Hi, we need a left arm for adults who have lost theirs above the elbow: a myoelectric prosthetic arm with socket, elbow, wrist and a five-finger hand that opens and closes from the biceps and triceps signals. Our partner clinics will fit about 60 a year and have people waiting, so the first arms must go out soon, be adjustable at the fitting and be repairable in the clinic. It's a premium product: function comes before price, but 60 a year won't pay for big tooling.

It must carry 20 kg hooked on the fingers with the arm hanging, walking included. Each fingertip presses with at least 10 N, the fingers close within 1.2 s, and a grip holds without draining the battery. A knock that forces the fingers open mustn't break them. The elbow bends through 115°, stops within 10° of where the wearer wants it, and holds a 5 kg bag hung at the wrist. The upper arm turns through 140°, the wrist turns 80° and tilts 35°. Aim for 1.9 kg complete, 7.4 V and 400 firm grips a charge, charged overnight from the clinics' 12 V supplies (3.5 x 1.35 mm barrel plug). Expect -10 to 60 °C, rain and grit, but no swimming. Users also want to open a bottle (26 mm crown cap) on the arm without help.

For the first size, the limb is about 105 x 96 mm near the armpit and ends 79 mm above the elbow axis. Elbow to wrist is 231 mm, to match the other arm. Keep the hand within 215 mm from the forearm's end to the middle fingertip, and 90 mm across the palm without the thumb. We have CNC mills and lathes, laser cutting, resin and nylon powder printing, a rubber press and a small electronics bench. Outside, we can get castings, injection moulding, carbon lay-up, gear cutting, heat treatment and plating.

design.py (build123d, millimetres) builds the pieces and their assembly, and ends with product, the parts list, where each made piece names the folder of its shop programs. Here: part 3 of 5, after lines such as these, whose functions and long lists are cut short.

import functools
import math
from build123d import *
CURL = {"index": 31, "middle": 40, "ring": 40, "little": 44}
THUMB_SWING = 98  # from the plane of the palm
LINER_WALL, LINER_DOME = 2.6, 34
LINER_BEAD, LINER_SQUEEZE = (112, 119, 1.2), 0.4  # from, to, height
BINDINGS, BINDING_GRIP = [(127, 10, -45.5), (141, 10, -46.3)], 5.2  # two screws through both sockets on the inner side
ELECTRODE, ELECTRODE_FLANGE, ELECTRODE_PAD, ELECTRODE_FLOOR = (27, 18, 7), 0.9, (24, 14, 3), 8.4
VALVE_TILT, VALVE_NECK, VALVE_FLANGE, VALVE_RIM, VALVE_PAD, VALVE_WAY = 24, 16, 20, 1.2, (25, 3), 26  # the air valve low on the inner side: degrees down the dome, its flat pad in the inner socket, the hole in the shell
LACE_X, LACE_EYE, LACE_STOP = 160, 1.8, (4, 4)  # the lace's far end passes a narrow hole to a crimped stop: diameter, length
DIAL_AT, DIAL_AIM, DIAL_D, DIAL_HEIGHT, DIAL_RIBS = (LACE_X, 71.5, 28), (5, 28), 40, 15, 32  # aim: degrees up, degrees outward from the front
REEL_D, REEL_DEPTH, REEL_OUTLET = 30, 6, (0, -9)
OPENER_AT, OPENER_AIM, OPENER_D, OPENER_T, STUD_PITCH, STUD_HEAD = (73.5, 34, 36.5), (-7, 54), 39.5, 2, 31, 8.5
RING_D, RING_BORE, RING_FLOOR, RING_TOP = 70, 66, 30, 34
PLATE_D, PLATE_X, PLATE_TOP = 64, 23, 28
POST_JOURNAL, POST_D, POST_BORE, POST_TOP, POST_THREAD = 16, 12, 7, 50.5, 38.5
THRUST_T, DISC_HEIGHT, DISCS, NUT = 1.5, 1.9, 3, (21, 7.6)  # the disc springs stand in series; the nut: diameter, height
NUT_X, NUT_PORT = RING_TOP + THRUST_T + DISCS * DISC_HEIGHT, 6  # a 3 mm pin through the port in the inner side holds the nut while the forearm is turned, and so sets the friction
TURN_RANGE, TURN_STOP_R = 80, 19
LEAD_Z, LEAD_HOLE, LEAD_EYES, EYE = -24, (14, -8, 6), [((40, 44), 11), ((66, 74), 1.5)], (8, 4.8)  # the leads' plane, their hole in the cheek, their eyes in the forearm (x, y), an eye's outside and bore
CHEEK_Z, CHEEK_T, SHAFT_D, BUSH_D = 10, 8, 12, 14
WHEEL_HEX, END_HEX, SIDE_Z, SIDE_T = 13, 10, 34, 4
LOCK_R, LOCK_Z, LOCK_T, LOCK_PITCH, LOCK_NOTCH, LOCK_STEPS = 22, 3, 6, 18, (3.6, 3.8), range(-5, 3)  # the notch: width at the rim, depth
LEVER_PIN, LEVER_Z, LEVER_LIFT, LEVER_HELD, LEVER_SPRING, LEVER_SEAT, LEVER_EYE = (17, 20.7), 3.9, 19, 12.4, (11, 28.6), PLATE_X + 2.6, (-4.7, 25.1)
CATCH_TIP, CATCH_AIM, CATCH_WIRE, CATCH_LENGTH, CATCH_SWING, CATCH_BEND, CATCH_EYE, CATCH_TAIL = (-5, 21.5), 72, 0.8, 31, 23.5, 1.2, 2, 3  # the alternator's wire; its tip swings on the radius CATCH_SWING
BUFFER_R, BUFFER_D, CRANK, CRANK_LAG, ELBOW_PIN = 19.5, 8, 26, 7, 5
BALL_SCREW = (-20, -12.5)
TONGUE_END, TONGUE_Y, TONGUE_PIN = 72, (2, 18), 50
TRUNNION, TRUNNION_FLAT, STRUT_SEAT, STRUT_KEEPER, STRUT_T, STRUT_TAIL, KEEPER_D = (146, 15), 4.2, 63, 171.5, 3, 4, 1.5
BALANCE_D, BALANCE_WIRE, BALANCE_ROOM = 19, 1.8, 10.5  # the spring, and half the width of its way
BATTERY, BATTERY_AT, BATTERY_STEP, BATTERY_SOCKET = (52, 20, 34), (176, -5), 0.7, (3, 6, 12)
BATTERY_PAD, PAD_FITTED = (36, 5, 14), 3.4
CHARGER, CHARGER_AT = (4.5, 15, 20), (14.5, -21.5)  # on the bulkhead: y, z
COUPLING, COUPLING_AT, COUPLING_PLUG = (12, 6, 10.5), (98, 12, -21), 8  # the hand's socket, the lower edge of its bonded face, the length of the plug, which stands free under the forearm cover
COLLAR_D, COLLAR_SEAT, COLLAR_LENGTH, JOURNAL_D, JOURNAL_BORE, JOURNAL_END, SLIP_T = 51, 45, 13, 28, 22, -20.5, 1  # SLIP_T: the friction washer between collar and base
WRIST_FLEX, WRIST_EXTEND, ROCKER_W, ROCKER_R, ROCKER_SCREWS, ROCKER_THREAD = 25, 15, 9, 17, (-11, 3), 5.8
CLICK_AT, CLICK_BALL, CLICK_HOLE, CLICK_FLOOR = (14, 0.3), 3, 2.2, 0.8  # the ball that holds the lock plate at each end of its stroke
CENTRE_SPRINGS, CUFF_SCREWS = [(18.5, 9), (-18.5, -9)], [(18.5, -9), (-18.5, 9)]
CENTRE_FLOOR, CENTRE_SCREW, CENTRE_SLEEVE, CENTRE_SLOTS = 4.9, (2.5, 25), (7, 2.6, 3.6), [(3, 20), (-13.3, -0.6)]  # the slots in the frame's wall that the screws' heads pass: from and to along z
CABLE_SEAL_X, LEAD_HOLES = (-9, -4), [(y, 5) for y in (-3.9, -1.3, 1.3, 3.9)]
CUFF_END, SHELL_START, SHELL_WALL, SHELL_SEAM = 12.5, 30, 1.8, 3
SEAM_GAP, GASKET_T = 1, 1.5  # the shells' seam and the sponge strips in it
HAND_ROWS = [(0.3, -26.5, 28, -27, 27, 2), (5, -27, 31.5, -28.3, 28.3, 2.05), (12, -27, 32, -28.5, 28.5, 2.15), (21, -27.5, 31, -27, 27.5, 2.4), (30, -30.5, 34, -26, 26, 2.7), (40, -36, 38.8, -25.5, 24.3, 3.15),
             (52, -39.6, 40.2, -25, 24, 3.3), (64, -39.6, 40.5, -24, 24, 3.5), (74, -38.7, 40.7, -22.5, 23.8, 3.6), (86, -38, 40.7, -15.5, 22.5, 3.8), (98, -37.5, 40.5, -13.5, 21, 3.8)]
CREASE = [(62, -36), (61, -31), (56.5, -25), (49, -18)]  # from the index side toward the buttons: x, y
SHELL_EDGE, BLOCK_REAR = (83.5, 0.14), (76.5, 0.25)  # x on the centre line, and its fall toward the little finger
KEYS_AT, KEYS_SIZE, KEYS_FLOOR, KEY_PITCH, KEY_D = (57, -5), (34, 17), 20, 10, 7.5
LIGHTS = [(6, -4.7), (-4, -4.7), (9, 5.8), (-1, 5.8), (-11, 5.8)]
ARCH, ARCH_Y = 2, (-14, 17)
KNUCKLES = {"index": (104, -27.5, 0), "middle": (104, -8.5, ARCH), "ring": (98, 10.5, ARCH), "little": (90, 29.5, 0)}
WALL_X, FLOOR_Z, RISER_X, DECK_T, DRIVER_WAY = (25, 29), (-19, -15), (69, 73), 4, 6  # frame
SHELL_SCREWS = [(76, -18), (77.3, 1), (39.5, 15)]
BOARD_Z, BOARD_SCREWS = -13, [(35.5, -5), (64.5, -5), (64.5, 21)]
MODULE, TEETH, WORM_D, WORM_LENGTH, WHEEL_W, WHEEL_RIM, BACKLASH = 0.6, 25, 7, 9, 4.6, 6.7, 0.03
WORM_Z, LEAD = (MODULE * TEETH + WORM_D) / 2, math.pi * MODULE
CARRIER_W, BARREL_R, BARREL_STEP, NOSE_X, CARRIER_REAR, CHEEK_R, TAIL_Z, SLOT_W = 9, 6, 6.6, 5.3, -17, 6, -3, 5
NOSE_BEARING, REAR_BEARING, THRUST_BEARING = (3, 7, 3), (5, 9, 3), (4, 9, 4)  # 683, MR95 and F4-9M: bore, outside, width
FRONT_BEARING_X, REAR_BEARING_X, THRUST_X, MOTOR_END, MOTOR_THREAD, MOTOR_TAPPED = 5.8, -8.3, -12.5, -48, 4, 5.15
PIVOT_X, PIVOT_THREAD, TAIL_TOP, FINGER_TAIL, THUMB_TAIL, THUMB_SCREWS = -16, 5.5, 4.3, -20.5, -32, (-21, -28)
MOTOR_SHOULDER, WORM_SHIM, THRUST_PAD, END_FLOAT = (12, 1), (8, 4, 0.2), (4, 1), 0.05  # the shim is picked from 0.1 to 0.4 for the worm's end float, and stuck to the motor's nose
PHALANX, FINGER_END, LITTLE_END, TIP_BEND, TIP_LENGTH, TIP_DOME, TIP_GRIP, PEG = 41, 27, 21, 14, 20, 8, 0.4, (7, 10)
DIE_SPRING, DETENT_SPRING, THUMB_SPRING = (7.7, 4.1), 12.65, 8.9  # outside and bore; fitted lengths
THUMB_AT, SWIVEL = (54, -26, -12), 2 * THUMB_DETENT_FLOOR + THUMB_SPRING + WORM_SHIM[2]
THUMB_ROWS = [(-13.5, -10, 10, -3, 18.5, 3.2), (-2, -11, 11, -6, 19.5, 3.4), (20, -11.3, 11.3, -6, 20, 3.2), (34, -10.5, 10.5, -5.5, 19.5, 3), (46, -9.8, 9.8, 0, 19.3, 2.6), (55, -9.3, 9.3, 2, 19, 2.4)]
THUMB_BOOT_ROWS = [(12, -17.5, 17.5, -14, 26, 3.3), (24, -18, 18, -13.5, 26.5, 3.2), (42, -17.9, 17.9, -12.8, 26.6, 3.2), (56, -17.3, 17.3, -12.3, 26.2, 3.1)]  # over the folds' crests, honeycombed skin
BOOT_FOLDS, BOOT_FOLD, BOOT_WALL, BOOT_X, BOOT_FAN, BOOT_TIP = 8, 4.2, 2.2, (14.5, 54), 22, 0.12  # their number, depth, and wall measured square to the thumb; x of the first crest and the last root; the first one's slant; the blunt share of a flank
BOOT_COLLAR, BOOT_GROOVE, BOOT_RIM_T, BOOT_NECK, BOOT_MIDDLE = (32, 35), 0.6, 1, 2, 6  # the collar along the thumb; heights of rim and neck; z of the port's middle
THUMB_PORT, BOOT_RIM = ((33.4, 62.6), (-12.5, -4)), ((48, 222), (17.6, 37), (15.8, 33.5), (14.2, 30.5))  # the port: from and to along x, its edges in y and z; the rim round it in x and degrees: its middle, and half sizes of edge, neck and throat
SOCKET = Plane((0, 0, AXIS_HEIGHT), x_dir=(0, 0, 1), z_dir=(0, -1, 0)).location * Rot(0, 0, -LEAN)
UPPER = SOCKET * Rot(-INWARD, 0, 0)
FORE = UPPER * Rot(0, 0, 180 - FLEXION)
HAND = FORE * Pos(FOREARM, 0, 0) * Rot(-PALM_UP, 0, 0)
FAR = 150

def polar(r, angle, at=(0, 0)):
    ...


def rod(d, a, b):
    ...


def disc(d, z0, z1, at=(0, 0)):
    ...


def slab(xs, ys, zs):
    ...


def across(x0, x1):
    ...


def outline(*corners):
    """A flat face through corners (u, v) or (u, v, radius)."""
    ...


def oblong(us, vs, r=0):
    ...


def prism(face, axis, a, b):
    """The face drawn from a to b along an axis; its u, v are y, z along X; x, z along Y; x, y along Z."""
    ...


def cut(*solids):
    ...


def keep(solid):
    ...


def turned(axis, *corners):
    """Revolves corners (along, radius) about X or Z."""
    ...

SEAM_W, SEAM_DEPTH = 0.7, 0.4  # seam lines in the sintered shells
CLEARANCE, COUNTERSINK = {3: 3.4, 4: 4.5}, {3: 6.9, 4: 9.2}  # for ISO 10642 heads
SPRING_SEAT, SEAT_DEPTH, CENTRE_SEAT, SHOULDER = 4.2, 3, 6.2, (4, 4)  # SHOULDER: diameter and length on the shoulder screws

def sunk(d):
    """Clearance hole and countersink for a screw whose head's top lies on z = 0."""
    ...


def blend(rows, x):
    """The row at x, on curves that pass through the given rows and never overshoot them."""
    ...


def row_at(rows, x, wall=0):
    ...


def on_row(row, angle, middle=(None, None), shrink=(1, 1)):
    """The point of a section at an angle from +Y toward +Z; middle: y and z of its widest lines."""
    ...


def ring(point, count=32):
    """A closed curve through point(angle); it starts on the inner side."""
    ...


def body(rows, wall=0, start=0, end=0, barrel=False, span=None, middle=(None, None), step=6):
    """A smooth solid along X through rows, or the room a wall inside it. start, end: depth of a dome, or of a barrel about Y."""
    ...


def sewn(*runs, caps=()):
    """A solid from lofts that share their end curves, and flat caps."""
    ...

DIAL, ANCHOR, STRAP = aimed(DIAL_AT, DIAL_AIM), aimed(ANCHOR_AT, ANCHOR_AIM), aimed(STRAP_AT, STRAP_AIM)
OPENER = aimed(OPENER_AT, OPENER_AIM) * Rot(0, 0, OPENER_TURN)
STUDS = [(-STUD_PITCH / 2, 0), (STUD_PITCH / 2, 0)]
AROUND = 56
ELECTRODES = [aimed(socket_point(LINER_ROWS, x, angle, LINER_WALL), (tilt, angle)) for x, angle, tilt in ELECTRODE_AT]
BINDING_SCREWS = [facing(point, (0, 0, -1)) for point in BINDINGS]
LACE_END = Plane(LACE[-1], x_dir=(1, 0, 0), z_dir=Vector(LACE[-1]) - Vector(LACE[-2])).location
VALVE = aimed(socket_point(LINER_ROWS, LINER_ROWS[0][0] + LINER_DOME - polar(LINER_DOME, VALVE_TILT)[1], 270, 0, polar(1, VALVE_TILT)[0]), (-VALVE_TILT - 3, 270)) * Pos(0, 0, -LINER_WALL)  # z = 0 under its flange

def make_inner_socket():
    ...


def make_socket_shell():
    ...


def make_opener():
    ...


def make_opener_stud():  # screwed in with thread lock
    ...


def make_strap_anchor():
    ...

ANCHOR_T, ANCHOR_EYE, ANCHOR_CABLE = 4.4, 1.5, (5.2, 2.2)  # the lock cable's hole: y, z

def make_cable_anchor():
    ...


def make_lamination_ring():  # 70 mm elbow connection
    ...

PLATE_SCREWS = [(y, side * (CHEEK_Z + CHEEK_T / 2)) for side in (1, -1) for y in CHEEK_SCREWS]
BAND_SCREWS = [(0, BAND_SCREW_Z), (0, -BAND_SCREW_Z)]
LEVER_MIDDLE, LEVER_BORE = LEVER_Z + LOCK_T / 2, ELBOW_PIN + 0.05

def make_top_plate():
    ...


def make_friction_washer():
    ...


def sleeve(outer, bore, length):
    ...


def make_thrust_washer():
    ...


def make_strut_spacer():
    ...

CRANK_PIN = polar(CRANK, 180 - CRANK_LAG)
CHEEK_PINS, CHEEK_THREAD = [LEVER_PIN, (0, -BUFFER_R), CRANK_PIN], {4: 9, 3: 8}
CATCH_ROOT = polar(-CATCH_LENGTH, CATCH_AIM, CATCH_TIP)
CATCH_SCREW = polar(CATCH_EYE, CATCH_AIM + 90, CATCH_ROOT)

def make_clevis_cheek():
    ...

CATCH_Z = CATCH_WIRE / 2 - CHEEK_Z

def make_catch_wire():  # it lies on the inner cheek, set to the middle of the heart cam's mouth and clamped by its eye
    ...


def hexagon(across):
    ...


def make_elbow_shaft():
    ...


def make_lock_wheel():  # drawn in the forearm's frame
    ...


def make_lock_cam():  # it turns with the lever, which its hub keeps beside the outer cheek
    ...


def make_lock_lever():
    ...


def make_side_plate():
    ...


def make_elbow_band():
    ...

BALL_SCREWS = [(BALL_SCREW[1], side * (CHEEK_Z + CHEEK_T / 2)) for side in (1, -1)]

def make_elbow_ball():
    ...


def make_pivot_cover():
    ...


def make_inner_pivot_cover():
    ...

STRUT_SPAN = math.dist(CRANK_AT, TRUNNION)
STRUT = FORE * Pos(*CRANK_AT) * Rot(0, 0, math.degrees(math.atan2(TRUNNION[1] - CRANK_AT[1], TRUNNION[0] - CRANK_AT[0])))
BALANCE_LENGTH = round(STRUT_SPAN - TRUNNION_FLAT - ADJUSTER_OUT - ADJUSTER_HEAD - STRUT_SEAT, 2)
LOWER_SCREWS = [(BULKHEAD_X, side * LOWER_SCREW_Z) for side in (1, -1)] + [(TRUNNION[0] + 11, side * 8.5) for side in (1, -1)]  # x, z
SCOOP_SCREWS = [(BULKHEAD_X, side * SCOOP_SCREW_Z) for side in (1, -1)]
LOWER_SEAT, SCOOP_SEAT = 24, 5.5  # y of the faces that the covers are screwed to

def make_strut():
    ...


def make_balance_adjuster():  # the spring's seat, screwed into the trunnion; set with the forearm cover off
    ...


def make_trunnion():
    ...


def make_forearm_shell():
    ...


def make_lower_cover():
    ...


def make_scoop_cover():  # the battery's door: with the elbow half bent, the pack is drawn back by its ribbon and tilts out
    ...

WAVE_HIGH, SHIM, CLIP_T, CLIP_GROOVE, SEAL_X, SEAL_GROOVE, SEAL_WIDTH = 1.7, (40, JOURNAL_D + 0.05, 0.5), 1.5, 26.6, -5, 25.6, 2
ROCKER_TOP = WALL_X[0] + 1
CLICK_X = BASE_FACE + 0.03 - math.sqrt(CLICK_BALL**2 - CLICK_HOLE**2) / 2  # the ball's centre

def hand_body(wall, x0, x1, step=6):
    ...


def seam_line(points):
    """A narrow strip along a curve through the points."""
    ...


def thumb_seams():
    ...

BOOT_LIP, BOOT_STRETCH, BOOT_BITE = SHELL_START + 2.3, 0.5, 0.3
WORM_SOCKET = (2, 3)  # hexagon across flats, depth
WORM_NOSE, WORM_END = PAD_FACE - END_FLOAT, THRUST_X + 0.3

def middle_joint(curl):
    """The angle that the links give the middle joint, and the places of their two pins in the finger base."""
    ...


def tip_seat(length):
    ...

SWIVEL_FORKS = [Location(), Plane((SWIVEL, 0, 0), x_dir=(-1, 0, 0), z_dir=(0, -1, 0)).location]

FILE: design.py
def on_rim(angle, size, lift):
    """A point of the boot's rim, lifted off the palm shell; X out along the thumb from the rotation pin, Z toward the wrist."""
    (x, round_palm), (along, about) = BOOT_RIM[0], size
    p = on_row((0, -1, 1, -1, 1, 6), angle)
    return (THUMB_BOOT.inverse() * Pos(on_row(row_at(HAND_ROWS, x - along * p.Z, -lift), round_palm - about * p.Y, (None, SHELL_SEAM)))).position


@functools.cache
def thumb_boot_curves():
    """Sections of the boot's outside and inside, from the rim's edge to the collar's end. The folds fan out from the slanting rim, and hold 90 of length for the thumb's 104 degrees."""
    (_, outer, inner, throat), steps = BOOT_RIM, 2 * BOOT_FOLDS - 1

    def fold(angle, k, wall):
        start, left = on_rim(angle, inner, BOOT_NECK), 1 - k / steps
        skew = (math.degrees(math.atan2(start.Z - BOOT_MIDDLE, start.Y * 1.2)) - angle + 180) % 360 - 180
        crest, p = (on_row(row_at(THUMB_BOOT_ROWS, BOOT_X[0] * left + BOOT_X[1] * (1 - left), deep), angle + skew * left) for deep in (0, wall + BOOT_FOLD * (1 - abs(k % 2 - 1))))
        return p - Vector(crest.Y * left * math.tan(math.radians(BOOT_FAN)), 0, 0)

    def bellows(neck, wall, tips):
        """From the neck to the last fold; tips: whether the even or the odd corners are blunt."""
        rise = [ring(lambda angle: neck(angle) * (1 - k / 3) + fold(angle, 0, wall) * k / 3, AROUND) for k in range(3)]
        return rise + [ring(lambda angle: fold(angle, k + flat, wall), AROUND) for k in range(steps + 1) for flat in ((-BOOT_TIP, BOOT_TIP) if k % 2 == tips and 0 < k < steps else (0,))]

    rim = lambda size, lift: ring(lambda angle: on_rim(angle, size, lift), AROUND)
    collar = lambda x, wall: ring(lambda angle: on_row(row_at(THUMB_ROWS, x, wall), angle) + Vector(SWIVEL, 0, 0), AROUND)
    edge, (x0, x1), grip = rim(outer, 0), BOOT_COLLAR, BOOT_GROOVE + 0.3
    lip = collar(x1, grip)
    return ([edge, rim(outer, BOOT_RIM_T), rim(inner, BOOT_RIM_T), *bellows(lambda angle: on_rim(angle, inner, BOOT_NECK), 0, 0), collar(x0, -1.6), collar(x1, -0.8), lip],
            [edge, rim(throat, 0), *bellows(lambda angle: on_rim(angle, throat, BOOT_NECK - 0.4 - polar(1.3, angle)[0]), BOOT_WALL, 1), collar(x0 - 0.2, -0.2), collar(x0, grip), lip])


def make_thumb_boot():  # its rim is bonded to the palm shell all round the port, its collar in the thumb's groove
    with BuildPart() as boot:
        add(sewn(*(pair for side in thumb_boot_curves() for pair in zip(side, side[1:]))))
    return boot.part


# ---- Palm

CARRIERS = {name: Pos(point) for name, point in KNUCKLES.items()}
THUMB_BASE = Pos(*THUMB_AT) * Rot(0, 0, -90)
THUMB_SWIVEL = THUMB_BASE * Rot(0, THUMB_SWING, 0)
THUMB_CARRIER = THUMB_SWIVEL * SWIVEL_FORKS[1]
THUMB, THUMB_BOOT = THUMB_CARRIER * Rot(0, 0, 180), THUMB_SWIVEL * Rot(90, 0, 0)


def below_deck(drop):
    """All that lies under the carriers' seats, lowered by drop; the two middle ones stand higher."""
    low, high, (y0, y1) = TAIL_Z - drop, TAIL_Z + ARCH - drop, (ARCH_Y[0] + drop, ARCH_Y[1] - drop)
    return prism(outline((-60, low), (y0, low), (y0, high), (y1, high), (y1, low), (60, low), (60, -60), (-60, -60)), "X", 0, FAR)


def knuckle_line(back):
    """In plan (x, y): a stepped line that lies back behind each knuckle."""
    return [(x - back, y + side * 7) for x, y, _ in KNUCKLES.values() for side in (-1, 1)]


def behind_knuckles(back):
    line = knuckle_line(back)
    return prism(outline((0, -60), (line[0][0], -60), *line, (line[-1][0], 60), (0, 60)), "Z", -60, 60)


def behind(edge, gap=0):
    x, fall = edge
    return prism(outline((0, -60), (x + gap + 60 * fall, -60), (x + gap - 60 * fall, 60), (0, 60)), "Z", -60, 60)


FLOOR_Y, FLOOR_WINDOWS = (-9.5, 25), [((32.5, 45), (0.5, 9.5)), ((46, 60), (10.5, 20.5))]
WALL = [(-13, FLOOR_Z[0]), (17, FLOOR_Z[0]), (23, -5, 4), (23, 12.5, 1), (7, 12.5), (5, 7.5, 3.2), (-5, 7.5, 3.2), (-7, 12.5), (-12, 12.5, 3), (-23, 1, 4), (-23, -12.3, 7)]
DECK_BACK, DECK_UNDER = 12.2, TAIL_Z - DECK_T + 0.05
PIVOTS = [(x + PIVOT_X, y, z) for x, y, z in KNUCKLES.values()]
THUMB_MOUNT = [(THUMB_AT[0], THUMB_AT[1] - x) for x in THUMB_SCREWS]


def frame_plan():
    """Wall, floor and deck seen from the back of the hand."""
    (w0, w1), (y0, y1), rear, front = WALL_X, FLOOR_Y, RISER_X[0], [(x, y, 3.2) for x, y in knuckle_line(DECK_BACK)]
    return outline((w0, -23), (w1, -23), (w1, y0, 3.2), (rear, y0, 3.2), (71.5, -23, 4), (81, -27, 4), (81, -33, 1), (front[0][0], -33, 1), *front[3:7], (front[-1][0], 35, 1), (rear, 35, 1), (rear, y1, 3.2),
                   (52, y1, 6), (37, 19, 6), (w1, 12, 3.2), (w1, 23), (w0, 23))


def centre_slot(k):
    y, half = CENTRE_SPRINGS[k][0], CENTRE_SCREW[0]
    return oblong((y - half, y + half), CENTRE_SLOTS[k], half - 0.05)


def make_hand_frame():
    with BuildPart() as frame:
        add(prism(frame_plan(), "Z", FLOOR_Z[0], TAIL_Z + ARCH) & below_deck(0))
        cut(slab((WALL_X[0], RISER_X[0]), (-FAR, FAR), (FLOOR_Z[1], 20)), across(0, WALL_X[1]))
        cut(slab((60, FAR), (-FAR, FAR), (-30, DECK_UNDER)) - slab((0, RISER_X[1]), FLOOR_Y, (-40, 0)))
        add(prism(outline(*WALL), "X", *WALL_X))
        cut(*(prism(oblong(xs, ys, 3.2), "Z", -30, -10) for xs, ys in FLOOR_WINDOWS))
        cut(prism(oblong((-ROCKER_W / 2 - 0.03, ROCKER_W / 2 + 0.03), (-30, 20)), "X", 20, ROCKER_TOP))
        cut(*(rod(CLEARANCE[3], (20, 0, z), (WALL_X[1], 0, z)) for z in ROCKER_SCREWS), rod(DRIVER_WAY, (60, 0, ROCKER_SCREWS[0]), (RISER_X[1], 0, ROCKER_SCREWS[0])))
        cut(*(prism(centre_slot(k), "X", 20, WALL_X[1]) for k in range(2)))
        cut(*(disc(4.02, -12, 0, (x, y)) for x, y, z in PIVOTS), *(disc(9, -12, DECK_UNDER + z, (x, y)) for x, y, z in PIVOTS if z))
        cut(*(Pos(*at, FLOOR_Z[0] + 0.1) * Rot(180, 0, 0) * sunk(3) for at in THUMB_MOUNT))
        cut(*(disc(3.2, -30, 5, at) for at in SHELL_SCREWS), *(disc(2, -30, BOARD_Z, at) for at in BOARD_SCREWS))
    return frame.part


BULGE_ROWS = [(-30, -10.3, 10.8, -9, 19.3, 3), (-14, -10.3, 10.8, -9, 19.3, 2.8), (-6, -10, 10.5, -7, 19.2, 2.6), (5.5, -9.5, 9.5, 0, 18.8, 2.3)]  # over each knuckle


def block_passages():
    """Rooms for the carriers and for the fingers' swing, which open forward; holes for motors and tails, which open to the rear. The block lies close on all of them."""
    half, r = CARRIER_W / 2, BARREL_R
    forward = [place * solid for place in CARRIERS.values() for solid in (
        prism(outline((-half, -12), (half, -12), (half, BARREL_STEP), (r, BARREL_STEP), (r, WORM_Z + r, r - 0.1), (-r, WORM_Z + r, r - 0.1), (-r, BARREL_STEP), (-half, BARREL_STEP)), "X", CARRIER_REAR - MOTOR_SHOULDER[1], 20),
        prism(outline((-9.4, -15), (-9.4, 9.4, 8), (20, 9.4), (20, -15)), "Y", -11.5, 11.5))]
    through = [place * solid for place in CARRIERS.values() for solid in (rod(10, (-40, 0, WORM_Z), (0, 0, WORM_Z)), slab((-40, 0), (-half, half), (-12, TAIL_TOP)))]
    return forward, through


def block_bead(play=0):
    """The sealing bead that holds the block in a groove of the back shell."""
    return (hand_body(SHELL_WALL - 0.6, 60, 95) & behind(SHELL_EDGE, play - 1.4) & slab((0, FAR), (-12, 32), (15, 40))) - behind(SHELL_EDGE, -2.6 - play)


def make_knuckle_block():
    forward, through = block_passages()
    with BuildPart() as block:
        add([(place * body(BULGE_ROWS, end=11, middle=(0, 9))) - behind(SHELL_EDGE, 0.2) for place in CARRIERS.values()])
        add((hand_body(SHELL_WALL, SHELL_START - 2, 99) & behind(SHELL_EDGE, 0.2)) - behind(BLOCK_REAR))
        add(block_bead())
        cut(below_deck(0.3), *(prism(oblong((60, x + 3.5), (y - 3.5, y + 3.5), 3.4), "Z", -20, 30) for x, y in SHELL_SCREWS[1:2]))
        cut(*forward)
        cut(*through)
    return block.part


@functools.cache
def palm():
    """Both shells before they are parted."""
    with BuildPart() as shell:
        add(hand_body(0, SHELL_START, 98, step=3.4))
        keep(behind_knuckles(10))
        cut(hand_body(SHELL_WALL, SHELL_START - 2, 99) - (below_deck(0.1) - behind_knuckles(11.7)))
        add(hand_body(1, SHELL_START, SHELL_START + 1) - hand_body(SHELL_WALL + BOOT_BITE, SHELL_START - 2, BOOT_LIP))  # a rim that bites into the boot's lip
        cut(across(0, FAR) - behind(SHELL_EDGE) - below_deck(0.1))
        (x0, x1), (y, z) = THUMB_PORT
        port = slab((x0, x1), (-60, y), (-40, z))
        cut(port.fillet(3, port.edges()))  # under the thumb's boot
    return shell.part


KEYS_TOP = 24


def keys_outline(grow=0):
    return Pos(*KEYS_AT) * oblong((-KEYS_SIZE[0] / 2 - grow, KEYS_SIZE[0] / 2 + grow), (-KEYS_SIZE[1] / 2 - grow, KEYS_SIZE[1] / 2 + grow), 5 + grow)

def make_back_shell():
    with BuildPart() as shell:
        add(palm())
        cut(slab((0, FAR), (-FAR, FAR), (-FAR, SHELL_SEAM + SEAM_GAP / 2)))
        posts = [disc(6.4, FLOOR_Z[1], 30, at) - (below_deck(0) if at[0] > RISER_X[0] else []) for at in SHELL_SCREWS]
        add([solid & hand_body(0.9, SHELL_START, 97) for solid in (*posts, prism(keys_outline(1.5), "Z", KEYS_FLOOR - 1.2, 30))])
        cut(block_bead(0.1), *thumb_seams(), prism(seam_line(CREASE), "Z", 12, 40) - hand_body(SEAM_DEPTH / 2, 11, 66))
        cut(prism(keys_outline(0.15), "Z", KEYS_FLOOR, 30), *(prism(Pos(*KEYS_AT) * oblong(xs, (-y, y), 1), "Z", 10, 22) for xs, y in (((-16, -9.5), 7.2), ((-7, 10), 3.8))))  # room for plug and resistors
        cut(*(disc(2.2, -20, FLOOR_Z[1] + 12 if at[0] < RISER_X[0] else 9, at) for at in SHELL_SCREWS))
    return shell.part


SHELL_SCREW_Z = [-10.5, -10.5, -21]


def make_palm_shell():
    with BuildPart() as shell:
        add(palm())
        cut(slab((0, FAR), (-FAR, FAR), (SHELL_SEAM - SEAM_GAP / 2, FAR)))
        for stations, side in ((range(36, 67, 5), 2), (range(66, 79, 4), 1)):  # lips that set the back shell
            for outer, z0, z1 in ((SHELL_WALL + 0.15, -1.8, 2), (1, -2, -0.5)):
                edges = [[(x, row_at(HAND_ROWS, x, wall)[side]) for x in stations] for wall in (outer, SHELL_WALL + 1.3)]
                add(prism(outline(*edges[0], *edges[1][::-1]), "Z", SHELL_SEAM + z0, SHELL_SEAM + z1))
        posts = [disc(8, -30, DECK_UNDER if at[0] > RISER_X[1] else FLOOR_Z[0], at) for at in SHELL_SCREWS]
        add([post & hand_body(0.9, SHELL_START, 97) for post in posts])
        cut(*(disc(d, -40, top, at) for at, z in zip(SHELL_SCREWS, SHELL_SCREW_Z) for d, top in ((3.2, 0), (5.9, z))))
    return shell.part


def gasket(side):
    """A sponge strip along the shells' seam, from the wrist boot to the knuckle block."""
    end = SHELL_EDGE[0] - SHELL_EDGE[1] * blend(HAND_ROWS, SHELL_EDGE[0])[side]
    outer, inner = ([(x, row_at(HAND_ROWS, x, wall)[side]) for x in (SHELL_START + (end - SHELL_START) * k / 12 for k in range(13))] for wall in (0.1, SHELL_WALL + 0.1))
    with BuildPart() as strip:
        with BuildSketch():
            with BuildLine():
                for edge in (outer, inner):
                    Spline(*edge)
                for k in (0, -1):
                    Line(outer[k], inner[k])
            make_face()
        extrude(amount=GASKET_T)
    return strip.part


def make_thumb_side_gasket():
    return gasket(1)


def make_far_side_gasket():
    return gasket(2)


KEYS = [(k * KEY_PITCH, 0) for k in (-1, 0, 1)]
KEY_BOARD_T, KEY_PLUG, LIGHT_PIPE = 0.8, -12.7, (1.6, 2)  # the light pipes: diameter, length
KEYPAD_T = KEYS_TOP - KEYS_FLOOR - KEY_BOARD_T


def keypad_hollows():
    """Rooms over the switches and the lights, and the holes that close tight on the light pipes."""
    return [*(disc(6, 0, 2.15, at) for at in KEYS), *(prism(Pos(*at) * oblong((-1.7, 1.7), (-1, 1), 0.5), "Z", 0, 1.1).fuse(disc(LIGHT_PIPE[0] - 0.3, 0, KEYPAD_T, at)) for at in LIGHTS)]


def make_keypad():
    high = KEYPAD_T
    with BuildPart() as pad:
        with BuildSketch():
            RectangleRounded(*KEYS_SIZE, 5)
        extrude(amount=high)
        cut(*(disc(KEY_D + 0.8, high - 0.4, high, at) - disc(KEY_D - 0.8, 0, 9, at) for at in KEYS))
        cut(*keypad_hollows())
    return pad.part


def make_key_board():
    with BuildPart() as board:
        with BuildSketch():
            RectangleRounded(*KEYS_SIZE, 5)
        extrude(amount=KEY_BOARD_T)
    return board.part


BOARD = [(32.5, -8.5), (49, -8.5), (49, 7, 1), (59, 7, 1), (59, -8.5), (68.5, -8.5), (68.5, 34), (46, 34), (32.5, 27)]
PLUGS = {"thumb flexion": (43.6, -5.5, 0), "index": (43.6, -0.2, 0), "middle": (43.6, 6.35, 0), "ring": (45.95, 15.2, 270), "little": (46.4, 25.15, 90), "thumb rotation": (54.2, 30.8, 0),
         "electrodes": (35.7, 4.5, 90), "buttons": (64.5, 7, 90), "battery": (38.2, 23, 0)}  # x, y, turn
BOARD_T, BOARD_POST = 1.6, 7.2


def make_control_board():
    with BuildPart() as board:
        with BuildSketch():
            add(outline(*BOARD))
            with Locations(*BOARD_SCREWS):
                Circle(1.1, mode=Mode.SUBTRACT)
            with Locations(SHELL_SCREWS[-1]):
                Circle(BOARD_POST / 2, mode=Mode.SUBTRACT)
        extrude(amount=BOARD_T)
    return board.part


# ---- Bought parts

CAP_R = {2: 1.9, 2.5: 2.25, 3: 2.75}


def screw(d, length, kind):
    head = {"cap": [(d, 0), (d, CAP_R.get(d), 0.2), (0, CAP_R.get(d))], "button": [(0.55 * d, 0), (0.55 * d, 0.38 * d), (0.3 * d, 0.8 * d, 0.8 * d), (0.08 * d, 0.95 * d), (0, 0.95 * d)],
            "sunk": [(0, 0), (0, 1.12 * d)], "tapping": [(2.4, 0), (2.4, 2.75, 1.3), (0, 2.75)]}[kind]
    neck, point = -0.62 * d * (kind == "sunk"), (2.3, 0.3) if kind == "tapping" else (0.12 * d, 0.38 * d)
    with BuildPart() as part:
        add(turned("Z", *head, (neck, d / 2), (point[0] - length, d / 2), (-length, point[1]), (-length, 0)))
        cut(prism(hexagon(0.62 * d), "Z", head[0][0] - 0.4 * d, d + 1))
    return part.part


def dowel(d, length):
    with BuildPart() as pin:
        add(turned("Z", (0, 0), (0, 0.4 * d), (0.1 * d, d / 2), (length - 0.1 * d, d / 2), (length, 0.4 * d), (length, 0)))
    return pin.part


def set_screw(d, length):
    with BuildPart() as part:
        add(turned("Z", (0, 0), (0, 0.4 * d), (-0.1 * d, d / 2), (0.18 * d - length, d / 2), (-length, 0.32 * d), (-length, 0)))
        cut(prism(hexagon(d / 2), "Z", -0.4 * d, 0))
    return part.part


def insert(d, length):
    with BuildPart() as part:
        add(disc(d + 1, -length, 0) - disc(d, -length, 0))
    return part.part


def make_post_nut():
    d, high = NUT
    with BuildPart() as nut:
        add([disc(d, 0, high - 2.4), disc(d - 3, 0, high)])
        cut(disc(POST_D, 0, high))
        with PolarLocations(d / 2, 4):
            Box(3, 3.2, 3 * high, mode=Mode.SUBTRACT)
    return nut.part


def make_sleeve_nut():
    with BuildPart() as nut:
        add(turned("Z", (-0.9, 0), (-0.9, 4), (-0.3, 5.5), (0, 5.5), (0, 2.5), (BINDING_GRIP - 0.4, 2.5), (BINDING_GRIP - 0.4, 2), (0, 2), (0, 0)))
    return nut.part


def make_binding_screw():
    with BuildPart() as part:
        add(turned("Z", (1.5, 0), (1.5, 5, 1), (0, 5), (0, 2), (-4.5, 2), (-4.5, 0)))
        cut(prism(hexagon(2.5), "Z", 0, 2))
    return part.part


def make_disc_spring():  # drawn as pressed; 2.05 high when free
    with BuildPart() as spring:
        add(turned("Z", (0, 12.5), (1.5, 12.5), (DISC_HEIGHT, 6.1), (DISC_HEIGHT - 1.5, 6.1)))
    return spring.part


def inner_ring(bore, outside, width):
    return sleeve(bore + 0.32 * (outside - bore), bore, width)


def outer_ring(bore, outside, width):
    """With its two seals, sunk 0.3."""
    land = 0.32 * (outside - bore)
    with BuildPart() as part:
        add([sleeve(outside, outside - land, width), Pos(0, 0, 0.3) * sleeve(outside - land, bore + land + 0.06, width - 0.6)])
    return part.part


def make_wave_washer():  # its crests are drawn 0.2 into the shim; it is 0.6 higher when free
    thick = 0.8
    wave = (WAVE_HIGH + 0.2 - thick) / 2
    edge = lambda r: Edge.make_spline([(*polar(r, a), wave + polar(wave, 3 * a)[0]) for a in range(0, 360, 10)], periodic=True)
    with BuildPart() as washer:
        extrude(Face.make_surface_from_curves(edge(14.5), edge(19)), amount=thick, dir=(0, 0, 1))
    return washer.part


def make_circlip():
    inner = CLIP_GROOVE / 2
    with BuildPart() as clip:
        with BuildSketch():
            with Locations((0, 0.64)):
                Circle(inner + 2.56)
            add(oblong((-6.1, 6.1), (-25, -8)))
            Circle(inner + 4.7, mode=Mode.INTERSECT)
            Circle(inner, mode=Mode.SUBTRACT)
            add(oblong((-2.1, 2.1), (-25, 0)), mode=Mode.SUBTRACT)
            with Locations((-4.1, -15.5), (4.1, -15.5)):
                Circle(1, mode=Mode.SUBTRACT)
        extrude(amount=CLIP_T)
    return clip.part


def make_cable_seal():  # drawn as sold: the bore squeezes its two ribs by a quarter of their height, and its holes close on the leads
    length, core, rib = CABLE_SEAL_X[1] - CABLE_SEAL_X[0], JOURNAL_BORE / 2 - 1.8, JOURNAL_BORE / 2 + 0.6
    with BuildPart() as seal:
        add(turned("Z", (0, 0), (0, rib, 0.9), (2, rib, 0.9), (2, core), (length - 2, core), (length - 2, rib, 0.9), (length, rib, 0.9), (length, 0)))
        cut(*(disc(1.5, -1, length + 1, at) for at in LEAD_HOLES))
    return seal.part


def make_wrist_seal():
    with BuildPart() as seal:
        Torus(SEAL_GROOVE / 2 + 0.7, 0.75)
    return seal.part


def make_shoulder_screw():
    d, length = SHOULDER
    with BuildPart() as part:
        add([disc(8, 0, 1.5), disc(d - 0.02, -length, 0), disc(3, -length - 4.5, -length)])
        cut(prism(hexagon(2), "Z", 0.3, 2))
    return part.part


def make_click_ball():
    with BuildPart() as ball:
        Sphere(CLICK_BALL / 2)
    return ball.part


def make_gear_motor():
    """Planetary gearhead with a threaded nose, coreless motor and encoder; its shoulder seats on the carrier, and the face of its nose backs the shim and the worm's thrust bearing."""
    nose, (d, thick) = THRUST_X - WORM_SHIM[2], MOTOR_SHOULDER
    with BuildPart() as motor:
        add(turned("Z", (nose, 1.25), (nose, 4.45), (CARRIER_REAR + MOTOR_THREAD, 4.45), (CARRIER_REAR + MOTOR_THREAD, 5), (CARRIER_REAR, 5), (CARRIER_REAR, d / 2), (CARRIER_REAR - thick, d / 2), (CARRIER_REAR - thick, 5),
                   (-26, 5), (-26, 4.8), (-26.5, 4.8), (-26.5, 5), (MOTOR_END + 5, 5), (MOTOR_END + 5, 4.85), (MOTOR_END, 4.85, 0.5), (MOTOR_END, 0), (CARRIER_REAR, 0), (CARRIER_REAR, 1.25)))
    return motor.part


def make_motor_shaft():
    with BuildPart() as shaft:
        add([disc(2.46, CARRIER_REAR + 0.05, WORM_END - 0.2), prism(hexagon(WORM_SOCKET[0]), "Z", WORM_END - 0.2, WORM_END + WORM_SOCKET[1] - 0.3)])
    return shaft.part


def make_thrust_seat():
    bore, outside, width = THRUST_BEARING
    return sleeve(outside, bore + 0.2, 0.3 * width)


def make_thrust_race():
    """The shaft washer, with the caged balls."""
    bore, outside, width = THRUST_BEARING
    with BuildPart() as part:
        add([Pos(0, 0, 0.3 * width) * sleeve(outside - 0.8, bore + 0.8, 0.4 * width), Pos(0, 0, 0.7 * width) * sleeve(outside - 0.2, bore, 0.3 * width)])
    return part.part


def make_reel_base():
    with BuildPart() as base:
        add(turned("Z", (-REEL_DEPTH, 0), (-REEL_DEPTH, REEL_D / 2), (0, REEL_D / 2), (0, 17.5), (1.5, 17.5), (1.5, 13), (7, 13), (7, 14), (8.5, 14), (8.5, 0)))
        cut(disc(3, -REEL_DEPTH, 0, REEL_OUTLET))
    return base.part


def make_reel_knob():
    r, top = DIAL_D / 2, DIAL_HEIGHT
    with BuildPart() as knob:
        add(turned("Z", (1.6, 13.05), (1.6, r - 0.8), (top - 3, r, 6), (top, r - 1.5, 1), (top, r - 4), (top - 3, r - 5.5), (top - 3, 0), (8.55, 0), (8.55, 14.05), (6.95, 14.05), (6.95, 13.05)))
        add(prism(outline((-2, -13.5, 3), (9, -13.5, 3), (11.5, 0, 12), (9, 13.5, 3), (-2, 13.5, 3), (-13, 0, 8.5)), "Z", top - 3, top + 5) & turned("Z", (top - 3, 0), (top - 3, 15), (top + 3.5, 11, 4), (top + 4.3, 0)))  # the pull tab
        add(disc(13.5, top, top + 4.6))
        with PolarLocations(r + 0.45, DIAL_RIBS):
            with Locations((0, 0, top / 2 - 1.2)):
                Cylinder(1.45, top - 2, mode=Mode.SUBTRACT)
    return knob.part


VALVE_GRIP, VALVE_TOP = VALVE_PAD[1] - LINER_SQUEEZE, 6.5


def make_valve_body():  # it lets the air out as the limb goes in, and holds the suction until its button is pressed
    with BuildPart() as valve:
        add(turned("Z", (1, 0), (1, 4), (-VALVE_RIM, 5), (-VALVE_RIM, VALVE_FLANGE / 2, 0.9), (0, VALVE_FLANGE / 2), (0, VALVE_NECK / 2), (VALVE_TOP, VALVE_NECK / 2), (VALVE_TOP, 5.5), (3, 5.5), (3, 4), (VALVE_TOP + 1, 4, 1), (VALVE_TOP + 1, 0)))
    return valve.part


def make_valve_nut():
    with BuildPart() as nut:
        add(sleeve(VALVE_FLANGE + 2, VALVE_NECK, 3))
        with Locations((0, 0, 3)):
            Box(2 * VALVE_FLANGE, 2, 2, mode=Mode.SUBTRACT)
    return nut.part


def make_electrode():
    length, width, high = ELECTRODE
    with BuildPart() as part:
        with BuildSketch(Plane.XY.offset(-0.6)):
            RectangleRounded(length, width, 3)
        extrude(amount=high)
        with BuildSketch(Plane.XY.offset(LINER_WALL + 0.2)):  # the flange lies behind the inner socket
            RectangleRounded(length + 2 * ELECTRODE_FLANGE, width + 2 * ELECTRODE_FLANGE, 3 + ELECTRODE_FLANGE)
        extrude(amount=1)
        add([prism(oblong((x - 2, x + 2), (-6, 6), 1), "Z", -1.2, 0) for x in (-9, 0, 9)])  # steel contacts
    return part.part


def make_light_pipe():
    d, length = LIGHT_PIPE
    with BuildPart() as pipe:
        Cylinder(d / 2, length, align=(Align.CENTER, Align.CENTER, Align.MAX))
    return pipe.part


def make_electrode_pad():  # drawn as sold; the electrode squeezes it by a third
    with BuildPart() as pad:
        Box(*ELECTRODE_PAD, align=(Align.CENTER, Align.CENTER, Align.MAX))
    return pad.part


def make_charger():
    with BuildPart() as unit:
        Box(*CHARGER, align=(Align.MIN, Align.CENTER, Align.CENTER))
        fillet(unit.edges().filter_by(Axis.X), 1)
    return unit.part


def plug_nose(play=0):
    """The keyed nose of the hand's plug."""
    length, high, wide = COUPLING
    y0, y1, z = 1 - play, high - 1 + play, wide / 2 - 1 + play
    return prism(outline((y0, -z), (y1, -z), (y1, z - 1.2), (y1 - 1.2, z), (y0, z)), "X", length - 5 - play, length)


def make_hand_socket():
    length, high, wide = COUPLING
    with BuildPart() as socket:
        Box(length, high, wide, align=(Align.MIN, Align.MIN, Align.CENTER))
        cut(plug_nose(-0.02))
    return socket.part


def make_hand_plug():
    length, high, wide = COUPLING
    with BuildPart() as part:
        add([plug_nose(), prism(oblong((0.3, high), (-wide / 2, wide / 2), 1.5), "X", length, length + COUPLING_PLUG)])
    return part.part


def make_battery_pad():  # drawn as sold; the battery squeezes it by a third
    with BuildPart() as pad:
        Box(*BATTERY_PAD, align=(Align.CENTER, Align.MIN, Align.CENTER))
    return pad.part


def make_battery():
    with BuildPart() as pack:
        Box(*BATTERY)
        fillet(pack.edges().filter_by(Axis.X), 3)
        with Locations((-BATTERY[0] / 2, -2, -9)):
            Box(*BATTERY_SOCKET, align=(Align.MAX, Align.CENTER, Align.CENTER))
    return pack.part


FLANGED_BUSH_BORE = 12  # shaft diameter
FLANGED_BUSH_OD = 14  # housing bore
FLANGED_BUSH_L = 9  # length in all, flange included
FLANGED_BUSH_FLANGE = 20  # flange diameter
FLANGED_BUSH_T = 1  # flange thickness
FLANGED_BUSH_CH = 0.8  # length of the lead-in outside


def make_flanged_bush_bush():
    with BuildPart() as bush:
        with Locations((0, 0, FLANGED_BUSH_T - FLANGED_BUSH_L)):
            Cylinder(FLANGED_BUSH_OD / 2, FLANGED_BUSH_L, align=(Align.CENTER, Align.CENTER, Align.MIN))
        chamfer(bush.edges().filter_by(GeomType.CIRCLE).sort_by(Axis.Z)[0], FLANGED_BUSH_CH, FLANGED_BUSH_CH * math.tan(math.radians(30)), reference=bush.faces().filter_by(GeomType.CYLINDER)[0])
        Cylinder(FLANGED_BUSH_FLANGE / 2, FLANGED_BUSH_T, align=(Align.CENTER, Align.CENTER, Align.MIN))
        Cylinder(FLANGED_BUSH_BORE / 2, 3 * FLANGED_BUSH_L, mode=Mode.SUBTRACT)
        rims = bush.edges().filter_by(GeomType.CIRCLE)
        chamfer(rims.group_by(Axis.Z)[-1].sort_by(SortBy.RADIUS)[0], 0.3 * FLANGED_BUSH_T)
        fillet(rims.group_by(Axis.Z)[-1].sort_by(SortBy.RADIUS)[-1], 0.2 * FLANGED_BUSH_T)
    return bush.part


ROUND_ROCKER_SWITCH_HOLE = 15  # hole in the panel
ROUND_ROCKER_SWITCH_BEZEL = 18  # bezel's diameter
ROUND_ROCKER_SWITCH_LIP = 1.8  # bezel's height above the panel
ROUND_ROCKER_SWITCH_PANEL_MIN = 0.8  # thinnest panel
ROUND_ROCKER_SWITCH_PANEL_MAX = 2.5  # thickest panel
ROUND_ROCKER_SWITCH_DEPTH = 12  # body behind the panel's front, without terminals
ROUND_ROCKER_SWITCH_BALL = 12.2  # rocker's diameter
ROUND_ROCKER_SWITCH_TIP = 10  # rocker's tilt to either side
ROUND_ROCKER_SWITCH_TABS = [(0, -3.5), (0, 3.5)]  # terminals' places
ROUND_ROCKER_SWITCH_TAB = 4.8  # terminals' width
ROUND_ROCKER_SWITCH_TAB_T = 0.8  # terminals' thickness
ROUND_ROCKER_SWITCH_TAB_L = 7  # terminals' length


def make_round_rocker_switch_body():
    r, down = ROUND_ROCKER_SWITCH_HOLE / 2 - 0.15, (Align.CENTER, Align.CENTER, Align.MAX)
    with BuildPart() as body:
        Cylinder(ROUND_ROCKER_SWITCH_BEZEL / 2, ROUND_ROCKER_SWITCH_LIP, align=(Align.CENTER, Align.CENTER, Align.MIN))
        fillet(body.edges().group_by(Axis.Z)[-1], ROUND_ROCKER_SWITCH_LIP / 2)
        Cylinder(r, ROUND_ROCKER_SWITCH_DEPTH, align=down)
        with BuildSketch(Plane.XZ):
            for s in (-1, 1):
                with BuildLine():
                    Polyline((s * (r - 1), -ROUND_ROCKER_SWITCH_PANEL_MIN), (s * (r + 0.15), -ROUND_ROCKER_SWITCH_PANEL_MIN), (s * (r + 0.9), -ROUND_ROCKER_SWITCH_PANEL_MAX - 0.4), (s * (r - 0.2), -ROUND_ROCKER_SWITCH_DEPTH + 1), (s * (r - 1), -ROUND_ROCKER_SWITCH_DEPTH + 1), close=True)
                make_face()
        extrude(amount=2.5, both=True)  # sprung wings: their slope grips the hole's back edge at any panel thickness
        Sphere(ROUND_ROCKER_SWITCH_BALL / 2 + 0.2, mode=Mode.SUBTRACT)  # the seat that the rocker tips in
        with Locations(*[(x, y, 0.5 - ROUND_ROCKER_SWITCH_DEPTH) for x, y in ROUND_ROCKER_SWITCH_TABS]):
            Box(ROUND_ROCKER_SWITCH_TAB, ROUND_ROCKER_SWITCH_TAB_T, ROUND_ROCKER_SWITCH_TAB_L + 0.5, align=down)
        with Locations(*[Location((x, y, 3 - ROUND_ROCKER_SWITCH_DEPTH - ROUND_ROCKER_SWITCH_TAB_L), (90, 0, 0)) for x, y in ROUND_ROCKER_SWITCH_TABS]):
            Cylinder(ROUND_ROCKER_SWITCH_TAB / 6, 2, mode=Mode.SUBTRACT)
    return body.part


def make_round_rocker_switch_rocker():
    r, up = ROUND_ROCKER_SWITCH_BALL / 2, ROUND_ROCKER_SWITCH_LIP - 0.2
    with BuildPart() as rocker:
        with Locations(Location((0, 0, 0), (ROUND_ROCKER_SWITCH_TIP, 0, 0))):
            Sphere(r)  # a ball cut to a rocker, so that it tips in its seat without a gap
            with Locations((0, 0, -r / 2)):
                Box(2 * r, 2 * r, r, align=(Align.CENTER, Align.CENTER, Align.MAX), mode=Mode.SUBTRACT)
            for side, align in ((1, Align.MIN), (-1, Align.MAX)):
                with Locations(Location((0, 0, up), (side * ROUND_ROCKER_SWITCH_TIP, 0, 0))):
                    Box(3 * r, 3 * r, 2 * r, align=(Align.CENTER, align, Align.MIN), mode=Mode.SUBTRACT)
            with Locations(Location((0, 0, up), (ROUND_ROCKER_SWITCH_TIP, 0, 0))):
                with Locations((0, r / 2, 0)):
                    Box(r / 12, r / 3, 0.4, mode=Mode.SUBTRACT)  # I
            with Locations(Location((0, 0, up), (-ROUND_ROCKER_SWITCH_TIP, 0, 0))):
                with Locations((0, -r / 2, 0)):
                    Torus(r / 6, r / 24, mode=Mode.SUBTRACT)  # O
    return rocker.part


DC_PANEL_SOCKET_PIN = 1.3  # centre pin
DC_PANEL_SOCKET_MOUTH = 3.9  # opening for the plug
DC_PANEL_SOCKET_FLANGE = 10.2  # flange diameter
DC_PANEL_SOCKET_FLANGE_H = 1.5  # flange height
DC_PANEL_SOCKET_NECK = 8  # major diameter of the neck's thread
DC_PANEL_SOCKET_FLATS = 7.3  # across the neck's two flats
DC_PANEL_SOCKET_LEN = 12  # neck length behind the panel's front
DC_PANEL_SOCKET_DEEP = 9  # depth that the plug enters
DC_PANEL_SOCKET_PANEL = 2  # panel thickness as drawn
DC_PANEL_SOCKET_NUT = 10  # nut, across flats
DC_PANEL_SOCKET_NUT_H = 2  # nut height
DC_PANEL_SOCKET_TAGS = [[0, 0], [0, -2.6], [0, 2.6]]  # solder tags, as [x, y]: centre pin, sleeve, switch
DC_PANEL_SOCKET_TAG = [1.6, 0.3, 5]  # tag: width, thickness, length


def make_dc_panel_socket_body():
    with BuildPart() as body:
        Cylinder(DC_PANEL_SOCKET_NECK / 2, DC_PANEL_SOCKET_LEN, align=(Align.CENTER, Align.CENTER, Align.MAX))
        Box(DC_PANEL_SOCKET_NECK, DC_PANEL_SOCKET_FLATS, 2 * DC_PANEL_SOCKET_LEN, mode=Mode.INTERSECT)  # two flats keep it from turning
        Cylinder(DC_PANEL_SOCKET_FLANGE / 2, DC_PANEL_SOCKET_FLANGE_H, align=(Align.CENTER, Align.CENTER, Align.MIN))
        chamfer(body.edges().group_by(Axis.Z)[-1], 0.5)
        with Locations((0, 0, DC_PANEL_SOCKET_FLANGE_H)):
            Cylinder(DC_PANEL_SOCKET_MOUTH / 2, DC_PANEL_SOCKET_DEEP, align=(Align.CENTER, Align.CENTER, Align.MAX), mode=Mode.SUBTRACT)
    return body.part


def make_dc_panel_socket_metal():
    wide, thick, long = DC_PANEL_SOCKET_TAG
    with BuildPart() as metal:
        with Locations((0, 0, DC_PANEL_SOCKET_FLANGE_H - DC_PANEL_SOCKET_DEEP)):
            Cylinder(DC_PANEL_SOCKET_PIN / 2, DC_PANEL_SOCKET_DEEP - 1, align=(Align.CENTER, Align.CENTER, Align.MIN))
        fillet(metal.edges().group_by(Axis.Z)[-1], 0.3 * DC_PANEL_SOCKET_PIN)
        for x, y in DC_PANEL_SOCKET_TAGS:
            with Locations((x, y, -DC_PANEL_SOCKET_LEN - long / 2)):
                Box(wide, thick, long)
            with Locations(Location((x, y, -DC_PANEL_SOCKET_LEN - 0.65 * long), (90, 0, 0))):
                Cylinder(0.28 * wide, 2, mode=Mode.SUBTRACT)  # wire eye
    return metal.part


def make_dc_panel_socket_nut():
    with BuildPart() as nut:
        with BuildSketch(Plane.XY.offset(-DC_PANEL_SOCKET_PANEL)):
            RegularPolygon(DC_PANEL_SOCKET_NUT / 2, 6, major_radius=False, rotation=30)
            Circle(DC_PANEL_SOCKET_NECK / 2 + 0.02, mode=Mode.SUBTRACT)
        extrude(amount=-DC_PANEL_SOCKET_NUT_H)
    return nut.part


# ---- Places

FLIP, UP_X, UP_Y = Rot(180, 0, 0), Plane.YZ.location, Rot(-90, 0, 0)  # a piece's Z along the frame's -Z, X, Y
SIDEWAYS = Plane.XZ.location  # a piece's X, Y along the frame's X, Z
FINGERS = list(KNUCKLES)
KNUCKLE = {name: HAND * place for name, place in CARRIERS.items()}
BASE = {name: KNUCKLE[name] * Rot(0, CURL[name], 0) for name in FINGERS}
END = {name: BASE[name] * Pos(PHALANX, 0, 0) * Rot(0, middle_joint(CURL[name])[0], 0) for name in FINGERS}
TIP = {name: END[name] * tip_seat(LITTLE_END if name == "little" else FINGER_END) for name in FINGERS}
DRIVES = [*((KNUCKLE[name], CURL[name]) for name in FINGERS), (HAND * THUMB_BASE, THUMB_SWING), (HAND * THUMB_CARRIER, 0)]  # carrier, and the wheel's angle in it
WORMS = [place * Pos(0, 0, WORM_Z) * UP_X for place, _ in DRIVES]
SPINS = [worm * Rot(0, 0, 90 - TEETH * angle) for worm, (_, angle) in zip(WORMS, DRIVES)]
LEVER_SPRING_LENGTH, CLICK_LENGTH, CENTRE_SEAT_X = round(LEVER_SEAT - LEVER_SPRING[0], 1), round(CLICK_X - 0.9 - CLICK_FLOOR, 2), WALL_X[0] - CENTRE_SLEEVE[2]
SPRINGS = {"Lever spring": (4, 0.7, 12, 17.8, LEVER_SPRING_LENGTH), "Balance spring": (BALANCE_D, BALANCE_WIRE, 17.5, 135, BALANCE_LENGTH),
           "Click spring": (2.9, 0.5, 5, 6.5, CLICK_LENGTH)}  # outside, wire, coils, free and fitted length
CATCH = UPPER * Pos(*CATCH_ROOT, CATCH_Z) * Rot(0, 0, CATCH_AIM)
CATCH_CLAMP = UPPER * Pos(*CATCH_SCREW, CATCH_WIRE - CHEEK_Z)
COUPLED = FORE * Plane(COUPLING_AT, x_dir=(0, 1, 0), z_dir=(1, 0, 0)).location
WHEELS = [place * Rot(0, angle, 0) for place, angle in DRIVES]
ADJUSTER = STRUT * Pos(STRUT_SEAT + BALANCE_LENGTH, 0, 0) * UP_X


def link_place(name):
    _, root, tip = middle_joint(CURL[name])
    return BASE[name] * Pos(root[0], 0, root[1]) * Rot(0, -math.degrees(math.atan2(tip[1] - root[1], tip[0] - root[0])), 0)


def spring(name):
    outer, wire, _, _, fitted = SPRINGS[name]
    return sleeve(outer, outer - 2 * wire, fitted)


def make_detent_spring():  # a die spring, 15 long when free: it presses the pin in with 270 N, and with 370 N on the rim; a turn of its screw adds 80 N
    return sleeve(*DIE_SPRING, DETENT_SPRING)


def make_thumb_detent_spring():  # a die spring, 10 long when free and shimmed to 190 N; 340 N with one pin on its rim
    return sleeve(*DIE_SPRING, THUMB_SPRING)


def make_centring_spring():  # a die spring, 20 long when free; its screw keeps 34 N in it, so the free wrist stays centred up to 0.4 N m
    return sleeve(6, 3, CENTRE_SEAT_X - CENTRE_FLOOR)


def make_lever_spring():  # 18 N: the cable frees the elbow with 9 to 20 N
    return spring("Lever spring")


def make_balance_spring():
    return spring("Balance spring")


def make_click_spring():
    return spring("Click spring")


def at(frame, *point):
    return list((frame * Pos(*point)).position)


def way(frame, *direction):
    return list(((frame * Pos(*direction)).position - frame.position).normalized())


def copies(piece, places):
    return [place * piece for place in places]


if __name__ == "__main__":
    assembly = Compound(children=[
        SOCKET * make_socket_shell(),  # Socket shell-1
        SOCKET * make_inner_socket(),  # Inner socket-1
        SOCKET * make_lamination_ring(),  # Lamination ring-1
        *copies(make_electrode(), [SOCKET * place for place in ELECTRODES]),  # Electrode
        *copies(make_electrode_pad(), [SOCKET * place * Pos(0, 0, ELECTRODE_FLOOR) for place in ELECTRODES]),  # Electrode pad
        *copies(make_sleeve_nut(), [SOCKET * place * Pos(0, 0, -BINDING_GRIP) for place in BINDING_SCREWS]),  # Sleeve nut
        *copies(make_binding_screw(), [SOCKET * place for place in BINDING_SCREWS]),  # Binding screw, thread lock
        SOCKET * VALVE * make_valve_body(),  # Air valve-1
        SOCKET * VALVE * Pos(0, 0, VALVE_GRIP) * make_valve_nut(),  # Air valve nut-1
        SOCKET * LACE_END * sleeve(LACE_STOP[0], 1, LACE_STOP[1]),  # Lace stop-1
        SOCKET * DIAL * make_reel_base(),  # Lace reel base-1
        SOCKET * DIAL * make_reel_knob(),  # Lace reel knob-1
        SOCKET * OPENER * make_opener(),  # Bottle opener-1
        *copies(make_opener_stud(), [SOCKET * OPENER * Pos(*p, OPENER_T) for p in STUDS]),  # Opener stud
        SOCKET * STRAP * make_strap_anchor(),  # Strap anchor-1
        SOCKET * STRAP * Pos(0, 0, 3.4) * screw(4, 10, "sunk"),  # Strap anchor screw-1
        *copies(insert(4, 8), [*(SOCKET * OPENER * Pos(*p) for p in STUDS), SOCKET * STRAP]),  # Insert M4
        SOCKET * ANCHOR * make_cable_anchor(),  # Cable anchor-1
        SOCKET * ANCHOR * Pos(0, 0, ANCHOR_EYE) * screw(3, 6, "button"),  # Cable anchor screw-1
        *copies(insert(3, 6), [SOCKET * ANCHOR, *(UPPER * Pos(PLATE_X, *p) * UP_X for p in BAND_SCREWS)]),  # Insert M3
        UPPER * make_top_plate(),  # Top plate-1
        UPPER * Pos(PLATE_TOP, 0, 0) * UP_X * make_friction_washer(),  # Friction washer-1
        UPPER * Pos(RING_TOP, 0, 0) * UP_X * make_thrust_washer(),  # Thrust washer-1
        *copies(make_disc_spring(), [UPPER * Pos(RING_TOP + THRUST_T + (k + k % 2) * DISC_HEIGHT, 0, 0) * UP_X * Rot(180 * k, 0, 0) for k in range(DISCS)]),  # Disc spring
        UPPER * Pos(NUT_X, 0, 0) * UP_X * make_post_nut(),  # Post nut-1
        UPPER * Pos(PLATE_X + 0.5, -TURN_STOP_R, 0) * UP_X * dowel(4, 10),  # Turntable stop pin-1
        *copies(screw(4, 12, "sunk"), [UPPER * Pos(PLATE_TOP - 0.1, *p) * UP_X for p in PLATE_SCREWS]),  # Clevis screw, thread lock
        *copies(screw(3, 10, "sunk"), [*(UPPER * Pos(PLATE_TOP - 0.1, *p) * UP_X for p in BAND_SCREWS), *(HAND * Pos(CUFF_END - 0.1, *p) * UP_X for p in CUFF_SCREWS),
                                       *(HAND * Pos(*p, FLOOR_Z[0] + 0.1) * FLIP for p in THUMB_MOUNT), *(HAND * THUMB * Pos(-x, 0, TAIL_Z - 2.3) * FLIP for x in THUMB_SCREWS)]),  # Sunk screw M3, thread lock
        *copies(make_clevis_cheek(), [UPPER * Pos(0, 0, CHEEK_Z), UPPER * Pos(0, 0, -CHEEK_Z - CHEEK_T)]),  # Clevis cheek

        *copies(make_flanged_bush_bush(), [UPPER * Pos(0, 0, CHEEK_Z) * FLIP, UPPER * Pos(0, 0, -CHEEK_Z)]),  # Elbow bush
        *copies(dowel(ELBOW_PIN, 30), [UPPER * Pos(*p, -15) for p in CHEEK_PINS]),  # Clevis pin
        UPPER * Pos(*LEAD_HOLE[:2], -CHEEK_Z - CHEEK_T) * sleeve(LEAD_HOLE[2] - 0.05, LEAD_HOLE[2] - 1, CHEEK_T),  # Lead grommet-1
        UPPER * make_lock_cam(),  # Lock cam-1
        *copies(make_strut_spacer(), [UPPER * Pos(*CRANK_PIN, z) for z in (STRUT_T / 2 + 0.1, -CHEEK_Z)]),  # Strut spacer
        UPPER * Pos(0, -BUFFER_R, -CHEEK_Z) * sleeve(BUFFER_D, ELBOW_PIN, 2 * CHEEK_Z),  # Elbow buffer-1
        UPPER * Pos(0, 0, LEVER_Z) * make_lock_lever(),  # Lock lever-1
        CATCH * make_catch_wire(),  # Catch wire-1
        CATCH_CLAMP * sleeve(7, 3.2, 0.5),  # Catch washer-1
        UPPER * Pos(*LEVER_SPRING, LEVER_MIDDLE) * UP_X * make_lever_spring(),  # Lever spring-1
        UPPER * make_elbow_band(),  # Elbow band-1
        UPPER * make_elbow_ball(),  # Elbow ball-1
        *copies(screw(3, 8, "cap"), [*(UPPER * Pos(BALL_SCREW[0] - 2, *p) * UP_X * FLIP for p in BALL_SCREWS), *(HAND * Pos(WALL_X[1], 0, z) * UP_X for z in ROCKER_SCREWS), CATCH_CLAMP * Pos(0, 0, 0.5)]),  # Cap screw M3, thread lock
        FORE * make_elbow_shaft(),  # Elbow shaft-1
        FORE * Pos(0, 0, LOCK_Z - 0.1) * make_lock_wheel(),  # Lock wheel-1
        *copies(make_side_plate(), [FORE * Pos(0, 0, SIDE_Z), FORE * Pos(0, 0, -SIDE_Z - SIDE_T)]),  # Side plate
        *copies(sleeve(15, 5.3, 1.2), [FORE * turn * Pos(0, 0, SIDE_Z + SIDE_T) for turn in (Rot(), FLIP)]),  # Shaft washer
        *copies(screw(5, 10, "button"), [FORE * turn * Pos(0, 0, SIDE_Z + SIDE_T + 1.2) for turn in (Rot(), FLIP)]),  # Shaft screw, thread lock
        FORE * make_pivot_cover(),  # Pivot cover-1
        FORE * make_inner_pivot_cover(),  # Inner pivot cover-1
        FORE * make_forearm_shell(),  # Forearm shell-1
        FORE * make_lower_cover(),  # Forearm cover-1
        FORE * make_scoop_cover(),  # Scoop cover-1
        *copies(dowel(3, 10), [*(FORE * Pos(TONGUE_PIN, TONGUE_Y[1] - 5.6, side * (SIDE_Z + SIDE_T / 2)) * UP_Y for side in (1, -1))]),  # Tongue pin
        *copies(screw(2.9, 9.5, "tapping"), [*(FORE * Pos(x, LOWER_SEAT + 3, z) * UP_Y for x, z in LOWER_SCREWS), *(FORE * Pos(x, SCOOP_SEAT - 2, z) * UP_Y * FLIP for x, z in SCOOP_SCREWS)]),  # Cover screw
        STRUT * Pos(0, 0, -STRUT_T / 2) * make_strut(),  # Balance strut-1
        STRUT * Pos(STRUT_SEAT, 0, 0) * UP_X * make_balance_spring(),  # Balance spring-1
        STRUT * Pos(STRUT_SPAN, 0, 0) * make_trunnion(),  # Trunnion-1
        ADJUSTER * make_balance_adjuster(),  # Balance adjuster-1
        STRUT * Pos(STRUT_KEEPER, 0, -4) * dowel(KEEPER_D, 8),  # Keeper pin-1
        FORE * Pos(*BATTERY_AT) * make_battery(),  # Battery-1
